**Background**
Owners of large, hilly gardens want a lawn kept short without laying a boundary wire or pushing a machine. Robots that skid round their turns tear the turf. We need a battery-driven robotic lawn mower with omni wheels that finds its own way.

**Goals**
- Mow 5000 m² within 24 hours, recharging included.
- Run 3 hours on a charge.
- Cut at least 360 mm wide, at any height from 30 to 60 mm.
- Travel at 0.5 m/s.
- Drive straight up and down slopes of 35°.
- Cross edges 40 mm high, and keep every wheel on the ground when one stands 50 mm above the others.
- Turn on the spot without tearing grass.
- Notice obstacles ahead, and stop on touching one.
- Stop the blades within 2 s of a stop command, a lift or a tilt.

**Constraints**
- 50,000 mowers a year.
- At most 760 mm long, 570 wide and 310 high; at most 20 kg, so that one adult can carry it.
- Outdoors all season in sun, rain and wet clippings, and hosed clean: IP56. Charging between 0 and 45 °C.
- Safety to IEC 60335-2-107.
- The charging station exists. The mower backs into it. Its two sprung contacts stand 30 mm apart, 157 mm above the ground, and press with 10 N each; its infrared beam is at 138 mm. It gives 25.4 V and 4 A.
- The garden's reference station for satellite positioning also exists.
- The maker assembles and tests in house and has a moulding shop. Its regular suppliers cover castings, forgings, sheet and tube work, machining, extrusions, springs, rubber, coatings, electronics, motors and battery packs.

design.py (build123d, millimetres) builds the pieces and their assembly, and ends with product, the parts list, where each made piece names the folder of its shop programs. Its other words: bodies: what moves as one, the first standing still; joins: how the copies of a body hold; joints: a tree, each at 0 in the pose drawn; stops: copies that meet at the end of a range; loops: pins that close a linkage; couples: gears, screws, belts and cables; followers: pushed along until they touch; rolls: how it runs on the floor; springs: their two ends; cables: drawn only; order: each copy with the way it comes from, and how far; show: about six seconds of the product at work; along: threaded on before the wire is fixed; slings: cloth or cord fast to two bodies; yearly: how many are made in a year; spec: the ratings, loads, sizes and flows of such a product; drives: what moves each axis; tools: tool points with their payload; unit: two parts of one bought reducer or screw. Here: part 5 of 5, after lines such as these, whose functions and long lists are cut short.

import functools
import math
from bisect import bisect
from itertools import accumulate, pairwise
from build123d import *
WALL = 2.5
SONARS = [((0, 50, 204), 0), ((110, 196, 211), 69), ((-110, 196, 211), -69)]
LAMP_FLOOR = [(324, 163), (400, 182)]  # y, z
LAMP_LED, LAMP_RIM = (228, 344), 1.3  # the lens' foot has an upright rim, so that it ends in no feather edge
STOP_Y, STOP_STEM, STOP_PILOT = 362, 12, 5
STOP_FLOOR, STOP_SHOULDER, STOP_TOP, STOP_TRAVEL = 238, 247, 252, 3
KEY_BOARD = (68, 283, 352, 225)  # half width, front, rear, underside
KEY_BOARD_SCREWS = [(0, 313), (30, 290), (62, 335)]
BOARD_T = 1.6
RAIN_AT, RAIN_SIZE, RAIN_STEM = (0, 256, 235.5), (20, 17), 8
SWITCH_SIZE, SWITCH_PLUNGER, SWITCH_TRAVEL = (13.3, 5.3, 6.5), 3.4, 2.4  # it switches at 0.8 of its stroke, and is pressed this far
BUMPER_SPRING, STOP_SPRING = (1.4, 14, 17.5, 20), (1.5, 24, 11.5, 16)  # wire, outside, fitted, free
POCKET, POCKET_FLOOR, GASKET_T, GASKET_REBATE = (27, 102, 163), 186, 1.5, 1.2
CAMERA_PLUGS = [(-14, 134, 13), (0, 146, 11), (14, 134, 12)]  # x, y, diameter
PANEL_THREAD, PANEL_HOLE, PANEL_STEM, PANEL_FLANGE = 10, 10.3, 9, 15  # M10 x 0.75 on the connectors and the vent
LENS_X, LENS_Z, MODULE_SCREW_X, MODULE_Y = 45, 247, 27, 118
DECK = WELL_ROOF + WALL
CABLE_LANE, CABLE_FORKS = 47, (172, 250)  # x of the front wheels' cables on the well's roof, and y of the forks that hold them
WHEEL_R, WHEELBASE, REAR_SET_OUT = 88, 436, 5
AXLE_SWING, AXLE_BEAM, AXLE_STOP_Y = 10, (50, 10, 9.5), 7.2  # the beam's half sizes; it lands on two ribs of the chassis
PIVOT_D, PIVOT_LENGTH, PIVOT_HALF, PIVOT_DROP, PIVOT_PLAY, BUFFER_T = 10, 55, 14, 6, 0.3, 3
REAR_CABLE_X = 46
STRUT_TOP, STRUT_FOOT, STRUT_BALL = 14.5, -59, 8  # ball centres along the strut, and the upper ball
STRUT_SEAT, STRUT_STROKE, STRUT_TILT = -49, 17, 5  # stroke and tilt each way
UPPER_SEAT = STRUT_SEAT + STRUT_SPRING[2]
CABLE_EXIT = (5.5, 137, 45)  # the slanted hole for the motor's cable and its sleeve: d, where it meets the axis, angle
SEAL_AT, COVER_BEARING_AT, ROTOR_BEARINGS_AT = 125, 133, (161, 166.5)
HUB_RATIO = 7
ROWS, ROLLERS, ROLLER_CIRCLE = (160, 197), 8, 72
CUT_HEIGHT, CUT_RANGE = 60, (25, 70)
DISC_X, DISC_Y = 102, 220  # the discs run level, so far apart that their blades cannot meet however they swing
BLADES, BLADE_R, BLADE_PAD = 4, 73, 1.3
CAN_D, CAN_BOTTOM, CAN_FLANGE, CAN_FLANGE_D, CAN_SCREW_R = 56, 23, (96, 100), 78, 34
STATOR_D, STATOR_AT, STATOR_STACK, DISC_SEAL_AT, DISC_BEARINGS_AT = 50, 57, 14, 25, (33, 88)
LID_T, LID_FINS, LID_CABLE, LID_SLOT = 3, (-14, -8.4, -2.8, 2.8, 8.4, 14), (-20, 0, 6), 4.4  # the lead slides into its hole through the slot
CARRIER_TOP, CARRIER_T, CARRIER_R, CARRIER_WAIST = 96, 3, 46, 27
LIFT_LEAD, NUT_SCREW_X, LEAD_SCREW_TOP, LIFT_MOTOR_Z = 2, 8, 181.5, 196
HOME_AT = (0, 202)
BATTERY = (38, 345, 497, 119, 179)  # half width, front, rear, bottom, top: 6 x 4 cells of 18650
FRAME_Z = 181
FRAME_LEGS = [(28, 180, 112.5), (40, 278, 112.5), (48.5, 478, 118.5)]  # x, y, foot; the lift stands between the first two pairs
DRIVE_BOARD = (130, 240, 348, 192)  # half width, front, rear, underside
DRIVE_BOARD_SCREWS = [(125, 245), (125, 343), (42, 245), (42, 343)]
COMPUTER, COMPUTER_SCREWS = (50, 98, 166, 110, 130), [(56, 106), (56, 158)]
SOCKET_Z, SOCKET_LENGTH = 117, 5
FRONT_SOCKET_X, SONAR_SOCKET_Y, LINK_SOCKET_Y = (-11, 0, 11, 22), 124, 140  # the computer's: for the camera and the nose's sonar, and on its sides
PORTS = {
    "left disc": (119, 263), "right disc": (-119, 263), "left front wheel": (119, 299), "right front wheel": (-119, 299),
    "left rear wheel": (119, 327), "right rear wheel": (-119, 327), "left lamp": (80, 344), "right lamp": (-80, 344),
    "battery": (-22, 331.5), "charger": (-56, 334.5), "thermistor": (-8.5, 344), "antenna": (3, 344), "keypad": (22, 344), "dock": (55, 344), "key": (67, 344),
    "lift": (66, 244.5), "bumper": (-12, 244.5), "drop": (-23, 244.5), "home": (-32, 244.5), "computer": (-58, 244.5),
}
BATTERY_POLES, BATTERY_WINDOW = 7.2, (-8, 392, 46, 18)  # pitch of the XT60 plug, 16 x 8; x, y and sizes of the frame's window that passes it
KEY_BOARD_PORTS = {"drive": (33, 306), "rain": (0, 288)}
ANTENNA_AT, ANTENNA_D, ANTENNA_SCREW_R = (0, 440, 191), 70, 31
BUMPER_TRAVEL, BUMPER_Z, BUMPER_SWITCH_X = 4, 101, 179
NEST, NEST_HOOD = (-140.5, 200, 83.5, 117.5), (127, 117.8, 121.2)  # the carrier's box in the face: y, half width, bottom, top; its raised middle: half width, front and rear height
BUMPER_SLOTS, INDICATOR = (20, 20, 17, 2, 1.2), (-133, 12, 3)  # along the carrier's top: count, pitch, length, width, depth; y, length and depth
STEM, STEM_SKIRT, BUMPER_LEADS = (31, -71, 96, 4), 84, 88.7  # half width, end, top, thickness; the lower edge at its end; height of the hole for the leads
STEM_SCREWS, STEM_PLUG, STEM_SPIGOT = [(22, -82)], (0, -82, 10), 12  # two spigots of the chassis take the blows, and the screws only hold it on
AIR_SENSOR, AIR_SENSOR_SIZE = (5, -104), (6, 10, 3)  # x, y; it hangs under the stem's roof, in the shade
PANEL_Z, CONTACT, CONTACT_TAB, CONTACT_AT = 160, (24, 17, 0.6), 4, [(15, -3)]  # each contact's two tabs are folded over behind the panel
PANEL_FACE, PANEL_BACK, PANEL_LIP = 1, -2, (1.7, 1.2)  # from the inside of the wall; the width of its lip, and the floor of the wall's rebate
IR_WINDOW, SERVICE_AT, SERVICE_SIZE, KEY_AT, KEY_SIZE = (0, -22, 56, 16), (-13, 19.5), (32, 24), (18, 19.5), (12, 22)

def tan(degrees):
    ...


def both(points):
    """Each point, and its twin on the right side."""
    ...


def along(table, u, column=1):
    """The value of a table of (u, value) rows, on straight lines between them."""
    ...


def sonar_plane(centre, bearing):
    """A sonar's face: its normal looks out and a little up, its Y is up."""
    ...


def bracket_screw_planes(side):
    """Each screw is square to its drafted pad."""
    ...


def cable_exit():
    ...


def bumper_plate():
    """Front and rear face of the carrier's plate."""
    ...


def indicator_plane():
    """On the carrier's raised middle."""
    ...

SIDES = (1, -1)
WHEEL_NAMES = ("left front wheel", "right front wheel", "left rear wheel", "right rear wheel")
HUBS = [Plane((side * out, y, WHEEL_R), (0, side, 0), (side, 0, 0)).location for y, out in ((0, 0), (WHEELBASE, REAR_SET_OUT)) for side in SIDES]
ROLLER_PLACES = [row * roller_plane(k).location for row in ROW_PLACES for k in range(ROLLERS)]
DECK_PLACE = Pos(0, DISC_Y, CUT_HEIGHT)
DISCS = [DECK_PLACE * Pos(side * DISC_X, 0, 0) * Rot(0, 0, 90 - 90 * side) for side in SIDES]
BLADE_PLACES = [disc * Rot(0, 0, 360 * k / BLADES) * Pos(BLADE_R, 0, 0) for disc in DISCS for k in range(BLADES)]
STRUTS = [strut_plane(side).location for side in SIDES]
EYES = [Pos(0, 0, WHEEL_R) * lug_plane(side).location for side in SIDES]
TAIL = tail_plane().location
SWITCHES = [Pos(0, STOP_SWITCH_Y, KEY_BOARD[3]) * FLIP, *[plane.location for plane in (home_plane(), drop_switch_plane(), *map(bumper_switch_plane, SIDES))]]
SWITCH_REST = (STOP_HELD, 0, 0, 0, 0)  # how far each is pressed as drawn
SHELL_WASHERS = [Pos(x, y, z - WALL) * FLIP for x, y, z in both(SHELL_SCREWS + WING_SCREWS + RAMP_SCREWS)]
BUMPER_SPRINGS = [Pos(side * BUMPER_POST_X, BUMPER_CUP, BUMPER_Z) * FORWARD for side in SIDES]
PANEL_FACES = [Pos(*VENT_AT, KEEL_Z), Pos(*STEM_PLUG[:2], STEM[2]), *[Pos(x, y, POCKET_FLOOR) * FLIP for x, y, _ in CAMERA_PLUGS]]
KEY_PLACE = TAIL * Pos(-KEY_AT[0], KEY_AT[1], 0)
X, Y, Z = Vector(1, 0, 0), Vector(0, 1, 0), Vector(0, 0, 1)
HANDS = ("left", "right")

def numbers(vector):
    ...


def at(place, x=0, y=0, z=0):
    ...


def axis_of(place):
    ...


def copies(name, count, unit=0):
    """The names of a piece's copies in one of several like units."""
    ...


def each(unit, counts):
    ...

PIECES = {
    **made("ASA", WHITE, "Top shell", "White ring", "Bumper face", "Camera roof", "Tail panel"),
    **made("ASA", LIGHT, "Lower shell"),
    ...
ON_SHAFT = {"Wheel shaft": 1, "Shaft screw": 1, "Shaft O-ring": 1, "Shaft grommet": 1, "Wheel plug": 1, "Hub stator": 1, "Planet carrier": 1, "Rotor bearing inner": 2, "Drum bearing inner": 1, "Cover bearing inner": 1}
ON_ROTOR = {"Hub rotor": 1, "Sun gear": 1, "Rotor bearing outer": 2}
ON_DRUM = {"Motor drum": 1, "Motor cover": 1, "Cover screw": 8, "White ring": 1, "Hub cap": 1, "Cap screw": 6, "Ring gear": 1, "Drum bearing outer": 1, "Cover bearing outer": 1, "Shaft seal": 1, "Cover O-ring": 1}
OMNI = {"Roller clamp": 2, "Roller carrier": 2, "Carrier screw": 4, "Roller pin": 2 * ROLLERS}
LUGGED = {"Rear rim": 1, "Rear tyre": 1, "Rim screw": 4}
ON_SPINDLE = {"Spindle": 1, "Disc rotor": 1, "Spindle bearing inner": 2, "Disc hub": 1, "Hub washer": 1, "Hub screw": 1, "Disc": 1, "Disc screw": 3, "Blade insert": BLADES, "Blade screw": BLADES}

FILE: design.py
ON_DECK = {"Deck carrier": 1, "Guide bush": 4, "Lift nut": 1, "Nut screw": 2, "Motor can": 2, "Can O-ring": 2, "Spindle seal": 2, "Motor lid": 2, "Lid grommet": 2, "Can screw": 6, "Disc stator": 2, "Spindle bearing outer": 4, "Wave washer": 2,
           "Guard arm": 2, "Arm screw": 6, "Disc guard": 2, "Guard screw": 4}
SWITCH_NAMES = ("stop switch", "home switch", "drop switch", "left bumper switch", "right bumper switch")
SWITCH_PARTS = [[f"Switch case-{k + 1}", f"Switch plunger-{k + 1}"] for k in range(len(SWITCHES))]
SWITCH_WORKERS = ("Stop striker-1", "Deck carrier-1", "Front axle-1", "Bumper face-1", "Bumper face-1")
AXLES = ("front axle", "front axle", "chassis", "chassis")
LIFT_RANGE = [height - CUT_HEIGHT for height in CUT_RANGE]

BODIES = {
    "chassis": ["Chassis-1"],
    "pivot": each(0, {"Pivot pin": 1, "Pivot block": 2, "Block bush": 4}),
    "front axle": ["Front axle-1", *each(0, {"Pivot bush": 2, "Damper ball": 2, "Strut screw": 2}), *each(0, ON_SHAFT), *each(1, ON_SHAFT)],
    **{name: each(k, ON_DRUM) + (each(k, OMNI) if k < 2 else each(k - 2, LUGGED)) for k, name in enumerate(WHEEL_NAMES)},
    **{f"{name} rotor": each(k, ON_ROTOR) for k, name in enumerate(WHEEL_NAMES)},
    **{f"roller {k + 1}": each(k, {"Roller": 1, "Roller core": 1}) for k in range(len(ROLLER_PLACES))},
    **{f"{hand} strut": each(k, {"Damper body": 1, "Damper collar": 1}) for k, hand in enumerate(HANDS)},
    **{f"{hand} strut rod": copies("Damper rod", 1, k) for k, hand in enumerate(HANDS)},
    "deck": each(0, ON_DECK) + copies("Boot clamp", 2, 1),
    "lead screw": ["Lead screw-1", "Lift coupling-1", "Lift motor output-1"],
    **{f"{hand} disc": each(k, ON_SPINDLE) for k, hand in enumerate(HANDS)},
    **{f"blade {k + 1}": copies("Blade", 1, k) for k in range(len(BLADE_PLACES))},
    "stop button": ["Stop button-1", "Stop striker-1", "Stop screw-1"],
    "security key": ["Security key-1"],
    "bumper": each(0, {"Bumper face": 1, "Bumper washer": 2, "Face screw": 2}),
    **{name: [plunger] for name, (_, plunger) in zip(SWITCH_NAMES, SWITCH_PARTS)},
}


def joint(name, kind, on, point, axis, span=None, **more):
    return {"name": name, "type": kind, "on": on, "moves": more.pop("moves", name), "at": numbers(point), "axis": numbers(axis), **({"range": span} if span else {}), **more}


JOINTS = [
    joint("pivot", "slide", "chassis", (0, 0, WHEEL_R), -Z, [0, PIVOT_DROP], lifted=True),
    joint("front axle", "hinge", "pivot", (0, 0, WHEEL_R), Y, [-AXLE_SWING, AXLE_SWING]),
    *[joint(name, "hinge", on, at(hub, z=ROWS[0]), X) for name, on, hub in zip(WHEEL_NAMES, AXLES, HUBS)],
    *[joint(f"{name} rotor", "hinge", on, at(hub, z=ROTOR_BEARINGS_AT[1]), X) for name, on, hub in zip(WHEEL_NAMES, AXLES, HUBS)],
    *[joint(f"roller {k + 1}", "hinge", WHEEL_NAMES[k // (2 * ROLLERS)], at(place), axis_of(place)) for k, place in enumerate(ROLLER_PLACES)],
    *[joint(f"{hand} strut", "ball", "chassis", at(strut, z=STRUT_TOP), axis_of(strut), [-STRUT_TILT, STRUT_TILT]) for hand, strut in zip(HANDS, STRUTS)],
    *[joint(f"{hand} strut rod", "slide", f"{hand} strut", at(strut, z=STRUT_SEAT + 25), axis_of(strut), [-STRUT_STROKE, STRUT_STROKE]) for hand, strut in zip(HANDS, STRUTS)],
    joint("lift", "slide", "chassis", at(DECK_PLACE, z=CARRIER_TOP), Z, LIFT_RANGE, moves="deck"),
    joint("lead screw", "hinge", "chassis", (0, DISC_Y, LIFT_MOTOR_Z), Z),
    *[joint(f"{hand} disc", "hinge", "deck", at(disc, z=STATOR_AT), Z) for hand, disc in zip(HANDS, DISCS)],
    *[joint(f"blade {k + 1}", "hinge", f"{HANDS[k // BLADES]} disc", at(place), Z, slack=True) for k, place in enumerate(BLADE_PLACES)],
    joint("stop button", "slide", "chassis", (0, STOP_Y, STOP_FLOOR), -Z, [0, STOP_TRAVEL]),
    joint("bumper", "slide", "chassis", (0, NEST[0], BUMPER_Z), Y, [0, BUMPER_TRAVEL]),
    joint("security key", "slide", "chassis", at(KEY_PLACE), axis_of(TAIL), [0, 12], loose=True),
    *[joint(name, "slide", "chassis", at(place, z=SWITCH_SIZE[2]), -axis_of(place), [-rest, SWITCH_PLUNGER - rest]) for name, place, rest in zip(SWITCH_NAMES, SWITCHES, SWITCH_REST)],
]


def joined(how, *pairs):
    return [[a, b, how] for firsts, seconds in pairs for k, a in enumerate(firsts) for b in [seconds[k * len(seconds) // len(firsts)]]]


def pairs(*rows):
    """Rows of (piece, copies, the piece that holds them, its copies)."""
    return [(copies(a, m), copies(b, n)) for a, m, b, n in rows]


JOINS = [
    *joined("press", *pairs(
        ("Hub stator", 4, "Wheel shaft", 4), ("Cover bearing inner", 4, "Wheel shaft", 4), ("Rotor bearing outer", 8, "Hub rotor", 4),
        ("Sun gear", 4, "Hub rotor", 4), ("Ring gear", 4, "Motor drum", 4), ("Drum bearing outer", 4, "Motor drum", 4),
        ("Shaft seal", 4, "Motor cover", 4), ("Shaft grommet", 4, "Wheel shaft", 4), ("Pivot bush", 2, "Front axle", 1), ("Block bush", 4, "Pivot block", 2),
        ("Guide bush", 4, "Deck carrier", 1), ("Guide rod", 1, "Chassis", 1), ("Foot bush", 1, "Chassis", 1), ("Thrust bush", 1, "Centre frame", 1),
        ("Lid grommet", 2, "Motor lid", 2), ("Spindle seal", 2, "Motor can", 2), ("Spindle bearing inner", 4, "Spindle", 2), ("Disc hub", 2, "Spindle", 2),
        ("Sonar", 3, "Sonar ring", 3), ("Stop wiper", 1, "Top shell", 1),
    )),
    # Melted in with a hot tip. Their knurl stands beyond the hole and is not drawn
    *joined("press", *pairs(("Blade insert", 8, "Disc", 2), ("Camera insert", 4, "Top shell", 1), ("Bumper insert", 2, "Chassis", 1), ("Cap insert", 2, "Strut cap", 2))),
    # One ring of each bearing is pressed; the other slides home in retaining compound, so that no force passes the balls
    *joined("glue", *pairs(("Cover bearing outer", 4, "Motor cover", 4), ("Rotor bearing inner", 8, "Wheel shaft", 4), ("Drum bearing inner", 4, "Wheel shaft", 4))),
    *[[f"Spindle bearing outer-{2 * k + 1 + end}", f"{seat}-{k + 1}", "glue"] for k in range(2) for end, seat in enumerate(("Motor can", "Motor lid"))],
    *joined("glue", *pairs(
        ("Disc rotor", 2, "Spindle", 2), ("Disc stator", 2, "Motor can", 2), ("Wheel plug", 4, "Wheel shaft", 4), ("Pivot block", 2, "Pivot pin", 1),
        ("Left lamp", 1, "Top shell", 1), ("Right lamp", 1, "Top shell", 1), ("Lamp LED", 2, "Top shell", 1), ("Rain sensor", 1, "Top shell", 1),
        ("Camera window", 1, "Camera housing", 1), ("Lens glass", 2, "Camera window", 1), ("Sound membrane", 1, "Lower shell", 1),
        ("Tail window", 1, "Tail panel", 1), ("Dock receiver", 1, "Tail panel", 1), ("Key socket", 1, "Tail panel", 1),
        ("Battery pad", 1, "Battery", 1), ("Bumper indicator", 1, "Bumper carrier", 1), ("Air sensor", 1, "Bumper carrier", 1), ("Rear tyre", 2, "Rear rim", 2),
    )),
    *joined("glue", (["Camera base-1", "Camera back-1"], ["Camera housing-1"])),  # beads of sealant; two screws hold each
    *joined("stake", *pairs(("Charging contact", 2, "Tail panel", 1))),
    *joined("glue", *pairs(("Tail panel", 1, "Lower shell", 1), ("Charging contact", 2, "Tail panel", 1))),  # sealant only: the clamps and the folded tabs hold them
    *joined("overmould", *pairs(("Roller", len(ROLLER_PLACES), "Roller core", len(ROLLER_PLACES)))),
    *joined("clamp", (copies("Boot clamp", 2), copies("Deck boot", 2)), (copies("Boot clamp", 2, 1), copies("Deck boot", 2))),
    ["Camera roof-1", "Camera housing-1", "snap"],
    ["Switch case-1", "Key board-1", "solder"],
]


# ---------------------------------------------------------------- order of assembly
def put(names, way=None, travel=60, **more):
    names = [names] if isinstance(names, str) else names
    return {"put": names, **({"from": numbers(way), "travel": travel} if way else {}), **more}


def group(name, *steps):
    return {"group": name, "steps": list(steps)}


def bearing(name, k):
    return [f"{name} bearing inner-{k}", f"{name} bearing outer-{k}"]


def switch(k):
    """The first is soldered in; the others are held by a washer and a screw."""
    steps = [SWITCH_PARTS[k], *([f"Switch washer-{k}", f"Switch screw-{k}"] if k else [])]
    return [put(names, axis_of(SWITCHES[k]), 20) for names in steps]


def wheel_steps(k):
    out, n = axis_of(HUBS[k]), k + 1
    steps = [
        group(f"cover {n}", put(f"Motor cover-{n}"), put(f"Shaft seal-{n}", out, 30), put(f"Cover O-ring-{n}", out, 10)),
        group(f"rotor {n}", put(f"Hub rotor-{n}"), put(bearing("Rotor", 2 * n), -out, 30), put(bearing("Rotor", 2 * n - 1), -out, 30), put(f"Sun gear-{n}", out, 20)),
        group(f"drum {n}", put(f"Motor drum-{n}"), put(bearing("Drum", n), -out, 70), put([f"Ring gear-{n}", f"Planet carrier-{n}"], -out)),
    ]
    motor = [
        put(f"Wheel shaft-{n}"), put(f"Shaft grommet-{n}", axis_of(HUBS[k] * cable_exit().location), 15), put(bearing("Cover", n), -out, 60), put(f"@cover {n}", -out, 70),
        put(f"Hub stator-{n}", out), put(f"@rotor {n}", out), put(f"@drum {n}", out, 70), put(copies("Cover screw", 8, k), -out, 30),
        put(f"Shaft O-ring-{n}", -out, 10), put(f"Wheel plug-{n}", -out, 20),
    ]
    if k < 2:
        rows = [range(ROLLERS * row + 1, ROLLERS * (row + 1) + 1) for row in (2 * k, 2 * k + 1)]
        # A roller's rubber is moulded round its core, not pushed on
        steps += [group(f"roller {r}", put(f"Roller core-{r}"), *[put(f"{name}-{r}", axis_of(ROLLER_PLACES[r - 1])) for name in ("Roller", "Roller pin")]) for row in rows for r in row]
        inner, outer = ([f"@roller {r}" for r in row] for row in rows)
        stack = [f"Roller clamp-{2 * n - 1}", inner, f"Roller carrier-{2 * n - 1}", f"Roller carrier-{2 * n}", outer, f"Roller clamp-{2 * n}", copies("Carrier screw", 4, k)]
    else:
        stack = [f"Rear rim-{n - 2}", copies("Rim screw", 4, k - 2), f"Rear tyre-{n - 2}"]
    stack += [f"White ring-{n}", f"Hub cap-{n}", copies("Cap screw", 6, k)]
    return [*steps, group(WHEEL_NAMES[k], *motor, *[put(names, out, 90) for names in stack])]


def disc_steps(k):
    n = k + 1
    return [
        group(f"spindle {n}", put(f"Spindle-{n}"), put(f"Disc rotor-{n}", Z), put(bearing("Spindle", 2 * n), Z, 20), put(bearing("Spindle", 2 * n - 1), -Z, 30)),
        group(f"disc motor {n}", put(f"Motor can-{n}"), put(f"Spindle seal-{n}", Z, 90), put(f"Disc stator-{n}", Z), put(f"@spindle {n}", Z, 100), put(f"Wave washer-{n}", Z, 10), put(f"Motor lid-{n}", Z, 20), put(f"Lid grommet-{n}", Z, 10),
              put(f"Disc hub-{n}", -Z, 20), put(f"Hub washer-{n}", -Z, 10), put(f"Hub screw-{n}", -Z, 20)),
        group(f"disc {n}", put(f"Disc-{n}"), *[put(copies(name, BLADES, k), -Z, 20) for name in ("Blade insert", "Blade", "Blade screw")]),
        group(f"strut {n}", put([f"Damper {name}-{n}" for name in ("body", "stud", "rod", "ball")]), *[put(f"{name}-{n}", axis_of(STRUTS[k]), 90) for name in ("Strut spring", "Damper collar")]),
        group(f"cap {n}", put(f"Strut cap-{n}"), put(f"Cap insert-{n}", -axis_of(STRUTS[k]), 40)),
    ]


def from_above(*steps, travel=60):
    return [put(names, Z, travel) for names in steps]


def from_below(*steps, travel=60):
    return [put(names, -Z, travel) for names in steps]


BEHIND = axis_of(TAIL)
PANEL_PARTS = ("Vent", "Bumper plug", "Black plug", "Round plug", "White plug")
SEALED_SCREWS = [f"sealed screw {k + 1}" for k in range(len(SHELL_WASHERS))]
ORDER = [
    *[step for k in range(4) for step in wheel_steps(k)],
    *[step for k in range(2) for step in disc_steps(k)],
    group("deck", put("Deck carrier-1"), *from_below(copies("Guide bush", 2)), *from_above(copies("Guide bush", 2, 1)),
          *from_above(["Lift nut-1", "Lead screw-1"], copies("Nut screw", 2), "Lift coupling-1", copies("Can O-ring", 2), ["@disc motor 1", "@disc motor 2"], copies("Can screw", 6), travel=110)),
    *[group(f"block {n}", put(f"Pivot block-{n}"), *from_below(f"Block bush-{2 * n - 1}"), *from_above(f"Block bush-{2 * n}")) for n in (1, 2)],
    group("front axle", put("Front axle-1"), put("Pivot bush-1", -Y, 20), put("Pivot bush-2", Y, 20), put("Pivot pin-1", Y), put("@block 1", Y, 30), put("@block 2", -Y, 30),
          put("Axle boot-1", X, 80), put("Axle boot-2", -X, 80)),
    group("tail", put("Tail panel-1"), put(["Dock receiver-1", "Key socket-1"], -BEHIND, 20),
          *[put(names, BEHIND, 20) for names in ("Tail window-1", copies("Charging contact", 2), "Service cover-1", copies("Service screw", 2))]),
    group("lower shell", put("Lower shell-1"), put("@tail", BEHIND, 20), *[put(names, -BEHIND, 20) for names in (copies("Tail clamp", 2), copies("Tail screw", 4))], *from_above("Sound membrane-1")),
    *[group(name, put(f"{name}-1"), put(f"Panel O-ring-{k + 1}", axis_of(face), 15)) for k, (name, face) in enumerate(zip(PANEL_PARTS, PANEL_FACES))],
    *[group(name, put(f"Shell screw-{k + 1}"), put(f"Shell screw seal-{k + 1}", Z, 20)) for k, name in enumerate(SEALED_SCREWS)],  # each seal's lip holds it on its screw
    group("frame", put("Centre frame-1"), *switch(1), *from_below("Thrust bush-1"),
          *from_above(["Lift motor-1", "Lift motor output-1"], "Antenna-1", copies("Antenna screw", 3), "Drive board-1", copies("Drive board screw", len(both(DRIVE_BOARD_SCREWS)))),
          *from_below(copies("Lift motor screw", 4))),
    group("key board", put("Key board-1"), *switch(0)),
    group("top shell", put("Top shell-1"),
          *from_above(copies("Camera insert", 4), *[f"@{name}" for name in PANEL_PARTS[2:]], "Rain sensor-1", copies("Lamp LED", 2), ["Left lamp-1", "Right lamp-1"],
                      "Stop wiper-1", "Stop spring-1", "Stop button-1"),
          *[put(f"{name}-{k + 1}", sonar_plane(*s).z_dir, 20) for k, s in enumerate(SONARS) for name in ("Sonar ring", "Sonar")],
          *from_below("Panel nut-4", ["Panel nut-3", "Panel nut-5"], "Keypad-1", "@key board", copies("Key board screw", len(both(KEY_BOARD_SCREWS))), "Stop striker-1", "Stop screw-1", "Upper seal-1"),
          *[step for k, side in enumerate(SIDES) for normal in [bracket_screw_planes(side)[0].z_dir]
            for step in (put(f"{HANDS[k].title()} bracket-1", normal, 30), *[put(copies(name, 2, k), -normal, 20) for name in ("Bracket screw seal", "Bracket screw")])],
          put(["@strut 1", "@strut 2"], -axis_of(STRUTS[0])), *[put(names, axis_of(STRUTS[0]), 40) for names in (copies("Strut nut", 2), ["@cap 1", "@cap 2"])]),
    group("camera", put("Camera housing-1"), put("Camera back-1", Y), put(copies("Back screw", 2), Y, 30),
          *[put(names, -Y, 30) for names in ("Stereo module-1", copies("Module screw", 2), "Camera window-1", copies("Lens glass", 2))],
          *from_above("Camera roof-1"), *from_below("Camera base-1", copies("Housing screw", 2))),
    group("bumper", put("Bumper carrier-1"), *switch(3), *switch(4), put("Bumper indicator-1", indicator_plane().z_dir, 20), put("Air sensor-1", -Z, 20), put(copies("Bumper spring", 2), -Y, 30), put("Bumper face-1", -Y),
          put(copies("Bumper washer", 2), Y), put(copies("Face screw", 2), Y)),
    put("Chassis-1"),
    *from_below("@Vent", "@Bumper plug", copies("Bumper insert", 2), copies("Grommet", 2)),
    *switch(2),
    *from_above(copies("Panel nut", 2), "Pivot saddle-1", copies("Saddle screw", 4), "Foot bush-1", copies("Guide rod", 2), copies("Deck boot", 2), "@deck", "Lower seal-1", travel=150),
    put(copies("Boot clamp", 4), in_place="tied"),  # laid round open, hooked, and pinched shut at the ear
    *from_above("@front axle", copies("Guide buffer", 2), copies("Guide screw", 2), "@lower shell", "Computer-1", copies("Computer screw", 4), "Battery-1", "Battery pad-1",
                "@frame", copies("Frame screw", len(both(FRAME_LEGS))), "@top shell", travel=160),
    *from_below([f"@{name}" for name in SEALED_SCREWS], "Rear axle-1", copies("Axle screw", 4), travel=150),
    *[put(f"Strut screw-{k + 1}", axis_of(eye), 40) for k, eye in enumerate(EYES)],

    *[put(f"@{name}", axis_of(hub), 80) for name, hub in zip(WHEEL_NAMES, HUBS)],
    *from_below(copies("Shaft screw", 4), copies("Guard arm", 2), copies("Arm screw", 6), ["@disc 1", "@disc 2"], copies("Disc screw", 6), copies("Disc guard", 2), copies("Guard screw", 4)),
    put("Left rail-1", X), put("Right rail-1", -X),
    *from_below(copies("Rail screw", 6), "@bumper", copies("Bumper screw", 2)),
    *from_above("Camera gasket-1", "@camera", copies("Camera screw", 4)),
    put("Security key-1", BEHIND, 20),
]


# ---------------------------------------------------------------- cables
def lead(d, *corners, finish="black rubber"):
    """A cable along straight runs with rounded corners. A body's name stands before the points that it carries."""
    body, way = "chassis", []
    for corner in corners:
        if isinstance(corner, str):
            body = corner
        else:
            way.append((body, Vector(*corner)))
    runs = [(b - a).normalized() for (_, a), (_, b) in zip(way, way[1:])]
    through = [(*way[0], runs[0])]
    for (body, point), before, after in zip(way[1:], runs, runs[1:]):
        reach = 3.3 * d * tan(before.get_angle(after) / 2)
        through += [(body, point - before * reach, before), (body, point + after * reach, after)] if reach > 0.1 else [(body, point, after)]
    return {"d": d, "finish": finish, "through": [[body, numbers(point), numbers(run)] for body, point, run in [*through, (*way[-1], runs[-1])]]}


def into(port, height, shift=0):
    """The last two corners of a cable that comes down into a plug of the drive board."""
    x, y = PORTS[port]
    return (x + shift, y, height), (x + shift, y, DRIVE_BOARD[3] + BOARD_T)


def into_side(port):
    """The last two corners of a motor's cable, which comes level into a plug on the board's side."""
    x, y = PORTS[port]
    return [(x + math.copysign(out, x), y, DRIVE_BOARD[3] + BOARD_T + 3.8) for out in (37, 10)]


def round_the_frame(port, height):
    """Up past the frame's edge, from this height."""
    corner, end = into_side(port)
    return (*corner[:2], height), corner, end


def into_rear(port, shift, height, reach):
    """The end of a lead that comes level into a plug on the board's rear edge."""
    return PORTS[port][0] + shift, DRIVE_BOARD[2] + reach, DRIVE_BOARD[3] + BOARD_T + height


def nose_loop(x, socket_x):
    """Forward into the nose and back to the computer."""
    return (x, 10, 150), (socket_x, 10, SOCKET_Z), (socket_x, COMPUTER[1] - SOCKET_LENGTH, SOCKET_Z)


def out_of_hub(k):
    return at(HUBS[k] * cable_exit().location, z=22), at(HUBS[k], z=CABLE_EXIT[1])


def side_cables(k):
    s, hand, side_socket = SIDES[k], HANDS[k], COMPUTER[0] + SOCKET_LENGTH
    sonar, lamp, exit_x = sonar_plane(*SONARS[k + 1]), (s * LAMP_LED[0], LAMP_LED[1] + 6), s * (DISC_X + LID_CABLE[0])
    blades = DISCS[k].position.Z
    lid, plate, leads = blades + CAN_FLANGE[1] + LID_T, bumper_plate()[0], BUMPER_LEADS - 1
    rear_y = PORTS[f"{hand} rear wheel"][1]
    axle_loop = [(s * x, WHEELBASE + y, z) for x, y, z in ((44, 0, WHEEL_R), (26, -13.5, 83), (3, -13.5, 83), (3, 13.5, 83), (26, 13.5, 86), (REAR_CABLE_X, 0, 90))]
    return [
        lead(4, "front axle", *out_of_hub(k), (s * 28, 0, WHEEL_R), "chassis", (s * 30, 0, 150), (s * 33, 30, 150), (s * 33, 30, 118), (s * 33, 70, 110), (s * CABLE_LANE, 92, DECK + 3),
             (s * CABLE_LANE, CABLE_FORKS[1] + 10, DECK + 3), (s * 70, 290, DECK + 3), *round_the_frame(f"{hand} front wheel", DECK + 3)),
        lead(4, *out_of_hub(k + 2), *axle_loop, (s * REAR_CABLE_X, WHEELBASE, 150), (s * REAR_CABLE_X, rear_y, 150), *round_the_frame(f"{hand} rear wheel", 150)),
        lead(4, "deck", (exit_x, DISC_Y, blades + STATOR_AT + STATOR_STACK + 4), (exit_x, DISC_Y, lid + 4), (exit_x, DISC_Y, 196), "chassis", (s * 120, 208, 192), (s * 156, 226, 190), *into_side(f"{hand} disc")),
        lead(2, (*lamp, along(LAMP_FLOOR, lamp[1])), (*lamp, 162.8), (s * 205, lamp[1], 162.8), (s * 205, 305, 162.8), (s * 205, 305, 125), (s * 110, 318, 125), (s * 100, 318, 174),
             (s * 90, 360, 174), (s * 80, 360, 208), *into(f"{hand} lamp", 208)),
        lead(2.5, sonar.offset(-8).origin, sonar.offset(-21).origin, (s * 78, 162, 178), (s * 150, 152, 130), (s * 150, SONAR_SOCKET_Y, SOCKET_Z), (s * side_socket, SONAR_SOCKET_Y, SOCKET_Z)),
        lead(2, (s * (BUMPER_SWITCH_X - SWITCH_SIZE[0] / 2), plate - 2.5, BUMPER_Z), (s * 167.5, plate - 2.5, BUMPER_Z), (s * 156, plate - 2.5, leads), (s * 60, plate - 2.5, leads), (s * 1.4, plate - 14, leads),
             (s * 1.4, STEM_PLUG[1] - STEM_PLUG[2] / 2, leads)),
    ]


def tail_cable(d, x, z, depth, lane, *end, finish="black rubber"):
    start = Vector(at(TAIL, -x, z, -depth))
    return lead(d, start, (x, 505, start.Z), (x, 505, 196), (lane, 470, 196), (lane, 400, 200), *end, finish=finish)


def past_the_frame(lane, port):
    """From the computer's side, up past the frame's neck and down into a plug."""
    return (lane, 168, 140), (lane, 172, 203), (lane, 226, 205), *into(port, 205)


# Supply: the battery's 21.6 V (25.2 V full; 3.3 A on a level lawn, 18 A at rated load) comes through two 2.5 mm2 leads and an XT60 plug.
#   A shunt measures all that leaves the pack, and the controller throttles the drives to keep it under 22 A; the fuse is 25 A.
# Rail VM, 21.6 V, behind the stop relay. The relay's coil is in series with a 0.5 A fuse, the security key, the stop switch and a transistor,
#   which the controller keeps off after a stop, a lift or a tilt until a key is pressed; a buzzer sounds before the discs start.
#   A resistor fills VM's capacitors before the contact closes, the controller reads VM to find a welded contact, and a diode clamps it.
#   Four hub motors (1.9 A; limited to 4 A by their drivers) and two disc motors (5 A; limited to 8.3 A by a shunt each, on six MOSFETs each):
#   one cable each with its Hall leads. The wheels' drivers report their faults; a disc that stalls is seen by its pulses.
#   Brakes: three MOSFETs short each motor's windings. The battery holds them on, with the key out too, and only the closed stop loop lets them go.
#   Lift: the drop switch under the front axle stops and brakes the discs through a gate, without the controller; tilt is read by the computer.
#   Lift motor (0.2 A, limited to 0.3 A): an H-bridge, one cable for the motor and one for its encoder.
# Rail 12 V, 1.5 A, from a step-down converter behind a 3 A fuse, which the pack and the dock each feed through a diode, so that a flat pack can be charged:
#   the computer (one cable with its serial link) and the two lamps.
# Rail 5 V, 0.5 A, from a second one: Hall sensors, antenna, dock receiver, the bumper's indicator and the buzzer.
#   The power key or the dock wakes both; the controller holds them on, and lets go when asked, when idle or when the pack is low.
# Rail 3.3 V, 0.1 A: the controller, the home, drop and bumper switches, the key board, the rain sensor and the air sensor.
#   The bumper's switches, indicator and air sensor share one ground, so that its plug's 6 poles are enough.
#   The controller keeps the discs off below 5 degrees outside, or without a reading.
# The computer feeds and reads the stereo camera (three cables) and the three sonars, and slows the mower to 0.3 m/s before what they see.
# Charging: 25.4 V, 4 A from the two tail contacts, through a MOSFET, two diodes side by side and a 5 A fuse. The controller reads the contacts,
#   the pack's voltage and its thermistor; it ends the charge at 25.2 V, and holds it off below 0 and above 45 degrees.
# The top shell's leads have loops that let it rise 150 mm, and each wheel's has one that lets its plug come out of the axle.
CABLES = [
    *side_cables(0), *side_cables(1),
    *[lead(3.5, (x, BATTERY_WINDOW[1], BATTERY[4]), (x, BATTERY_WINDOW[1], z), (x, y, z), finish=finish)
      for way, finish in zip(SIDES, ("red rubber", "black rubber")) for x, y, z in [into_rear("battery", way * BATTERY_POLES / 2, 4.2, -1)]],
    lead(2, (-13, BATTERY_WINDOW[1], BATTERY[4]), (-13, BATTERY_WINDOW[1], 207), (-13, 354, 207), *into("thermistor", 207)),
    *[tail_cable(2.5, way * 6.8, CONTACT_AT[0][1], CONTACT[2] - PANEL_BACK, 2 * way - 41, *[into_rear("charger", way * 2.5, 2.7, reach) for reach in (30, -1)], finish=finish)
      for way, finish in zip(SIDES, ("black rubber", "red rubber"))],
    tail_cable(2, 0, IR_WINDOW[1], 7, 39, *into("dock", 206)),
    tail_cable(2, KEY_AT[0], KEY_AT[1], 9, 43, *into("key", 206)),
    lead(2, (0, ANTENNA_AT[1] - 19, ANTENNA_AT[2] + 5), (0, 400, ANTENNA_AT[2] + 5), (15, 378, 206), (15, 352, 206), *into("antenna", 206)),
    lead(3, (*KEY_BOARD_PORTS["drive"], KEY_BOARD[3]), (*KEY_BOARD_PORTS["drive"], 212), (50, 330, 212), (50, 398, 212), (PORTS["keypad"][0], 398, 209), *into("keypad", 209)),
    lead(2, (*RAIN_AT[:2], RAIN_AT[2] - 7), (*RAIN_AT[:2], 212), (*KEY_BOARD_PORTS["rain"], 212), (*KEY_BOARD_PORTS["rain"], KEY_BOARD[3])),
    *[lead(2.5, (PORTS["lift"][0] + shift, DISC_Y + 8, LIFT_MOTOR_Z + 12.5), *into("lift", LIFT_MOTOR_Z + 12.5, shift)) for shift in (-2, 2)],
    lead(2, (-SWITCH_SIZE[0] / 2, HOME_AT[1], FRAME_Z - 2.5), (-52, HOME_AT[1], FRAME_Z - 2.5), (-52, HOME_AT[1], 201), (-46, 228, 201), *into("home", 205)),
    lead(2, (0, SWITCH_SIZE[0] / 2, 58), (0, 20, 58), (-19, 20, 58), (-19, 20, 108), (-37, 56, 128), (-38, 96, 134), *past_the_frame(-57, "drop")),
    lead(3, (*STEM_PLUG[:2], STEM[2] + PANEL_STEM), (*STEM_PLUG[:2], 119), (-18, -60, 119), (-40, -20, 132), (-40, 40, 138), (-36, 96, 140), *past_the_frame(-61, "bumper")),
    lead(4, (-COMPUTER[0] - SOCKET_LENGTH, LINK_SOCKET_Y, SOCKET_Z), (-72, LINK_SOCKET_Y, SOCKET_Z), (-70, 168, 196), (-64, 210, 210), *into("computer", 210)),
    lead(2.5, sonar_plane(*SONARS[0]).offset(-8).origin, sonar_plane(*SONARS[0]).offset(-18).origin, (22, 70, 150), *nose_loop(22, FRONT_SOCKET_X[3])),
    *[lead(3, (x, y, POCKET_FLOOR - PANEL_STEM), (x, y, 158), *nose_loop(x, socket_x)) for (x, y, _), socket_x in zip(CAMERA_PLUGS, FRONT_SOCKET_X)],
    *[lead(3, (x, y, POCKET_FLOOR + 15), (x, y, 207), (x / 4, 70 + y / 2, 221), (x / 4, 70 + y / 2, LENS_Z), (x / 4, MODULE_Y, LENS_Z)) for x, y, _ in CAMERA_PLUGS],
    lead(2, *[indicator_plane().from_local_coords((0, -y, -INDICATOR[2] / 2)) for y in (INDICATOR[1] / 2, 15)], (0, NEST[0] - 7, BUMPER_LEADS + 1.2),
         (0, STEM_PLUG[1] - STEM_PLUG[2] / 2, BUMPER_LEADS + 1.2)),
    lead(2, *[(3, y, STEM[2] - STEM[3] - AIR_SENSOR_SIZE[2] / 2) for y in (AIR_SENSOR[1] + AIR_SENSOR_SIZE[1] / 2, STEM_PLUG[1] - 4.6)]),
]

product = {
    "name": "Four-wheel-drive robotic mower with omni wheels",
    "yearly": 50000,
    "pieces": PIECES,
    "bodies": BODIES,
    "joins": JOINS,
    "joints": JOINTS,
    "stops": [
        *[{"joint": "front axle", "at": way * AXLE_SWING, "between": ["Front axle-1", "Chassis-1"]} for way in SIDES],
        {"joint": "pivot", "at": 0, "between": ["Block bush-2", "Guide buffer-1"]},
        {"joint": "pivot", "at": PIVOT_DROP, "between": ["Block bush-1", "Pivot saddle-1"]},
        {"joint": "stop button", "at": 0, "between": ["Stop striker-1", "Top shell-1"]},
        {"joint": "stop button", "at": STOP_TRAVEL, "between": ["Stop button-1", "Top shell-1"]},
        {"joint": "bumper", "at": 0, "between": ["Bumper washer-1", "Bumper carrier-1"]},
        {"joint": "bumper", "at": BUMPER_TRAVEL, "between": ["Bumper face-1", "Bumper carrier-1"]},
    ],
    "loops": [{"between": [f"{hand} strut rod", "front axle"], "type": "ball", "at": at(strut, z=STRUT_FOOT), "axis": numbers(axis_of(strut))} for hand, strut in zip(HANDS, STRUTS)],
    "couples": [
        *[{"follows": f"{name} rotor", "drive": name, "ratio": -HUB_RATIO, "between": [f"Sun gear-{k + 1}", f"Ring gear-{k + 1}"], "unit": True} for k, name in enumerate(WHEEL_NAMES)],
        {"follows": "lead screw", "drive": "lift", "ratio": -360 / LIFT_LEAD, "between": ["Lead screw-1", "Lift nut-1"], "unit": True},
    ],
    "followers": [{"joint": name, "between": [plunger, by], "toward": -1} for name, (_, plunger), by in zip(SWITCH_NAMES, SWITCH_PARTS, SWITCH_WORKERS)],
    "springs": [
        *[{"copy": f"Strut spring-{k + 1}", "from": [f"{hand} strut rod", at(STRUTS[k], z=STRUT_SEAT)], "to": [f"{hand} strut", at(STRUTS[k], z=UPPER_SEAT)]} for k, hand in enumerate(HANDS)],
        *[{"copy": f"Bumper spring-{k + 1}", "from": ["chassis", at(place)], "to": ["bumper", at(place, z=BUMPER_SPRING[2])]} for k, place in enumerate(BUMPER_SPRINGS)],
        {"copy": "Stop spring-1", "from": ["chassis", [0, STOP_Y, STOP_FLOOR]], "to": ["stop button", [0, STOP_Y, STOP_TOP - WALL]]},
    ],
    # The boots are bellows, fast at both ends: they fold, but never pull taut
    "slings": [[f"{name}-{k}", "chassis", body] for name, body in (("Deck boot", "deck"), ("Axle boot", "front axle")) for k in (1, 2)],
    "rolls": {"along": [0, -1, 0], "wheels": [[name, *(copies("Roller", 2 * ROLLERS, k) if k < 2 else [f"Rear tyre-{k - 1}"])] for k, name in enumerate(WHEEL_NAMES)]},
    "drives": [
        *[{"joint": name, "by": [f"Hub stator-{k + 1}", f"Hub rotor-{k + 1}"], "rated": 4.4, "peak": 8, "speed": 360} for k, name in enumerate(WHEEL_NAMES)],
        *[{"joint": f"{hand} disc", "by": [f"Disc stator-{k + 1}", f"Disc rotor-{k + 1}"], "rated": 0.3, "peak": 0.5, "speed": 2800 * 6} for k, hand in enumerate(HANDS)],
        {"joint": "lift", "by": ["Lift motor-1", "Lift motor output-1"], "rated": 150, "peak": 250, "speed": 3.3},
    ],
    "tools": [{"on": f"Disc-{k + 1}", "at": at(disc), "payload_kg": 0} for k, disc in enumerate(DISCS)],
    "cables": CABLES,
    "order": ORDER,
    "show": [
        {"move": {"lift": -25}, "seconds": 1.5},
        {"move": {"roll": 400, "left disc": 720, "right disc": -720}, "seconds": 2.8, "steady": True},
        {"move": {"bumper": BUMPER_TRAVEL}, "seconds": 0.3},
        {"move": {"roll": 280, "bumper": 0, "lift": 0}, "seconds": 1.4},
    ],
    "spec": {"size": [513, 690, 273], "grams": 17650, "volts": 21.6, "watts": 72, "run_hours": 3, "ip": 56},
}
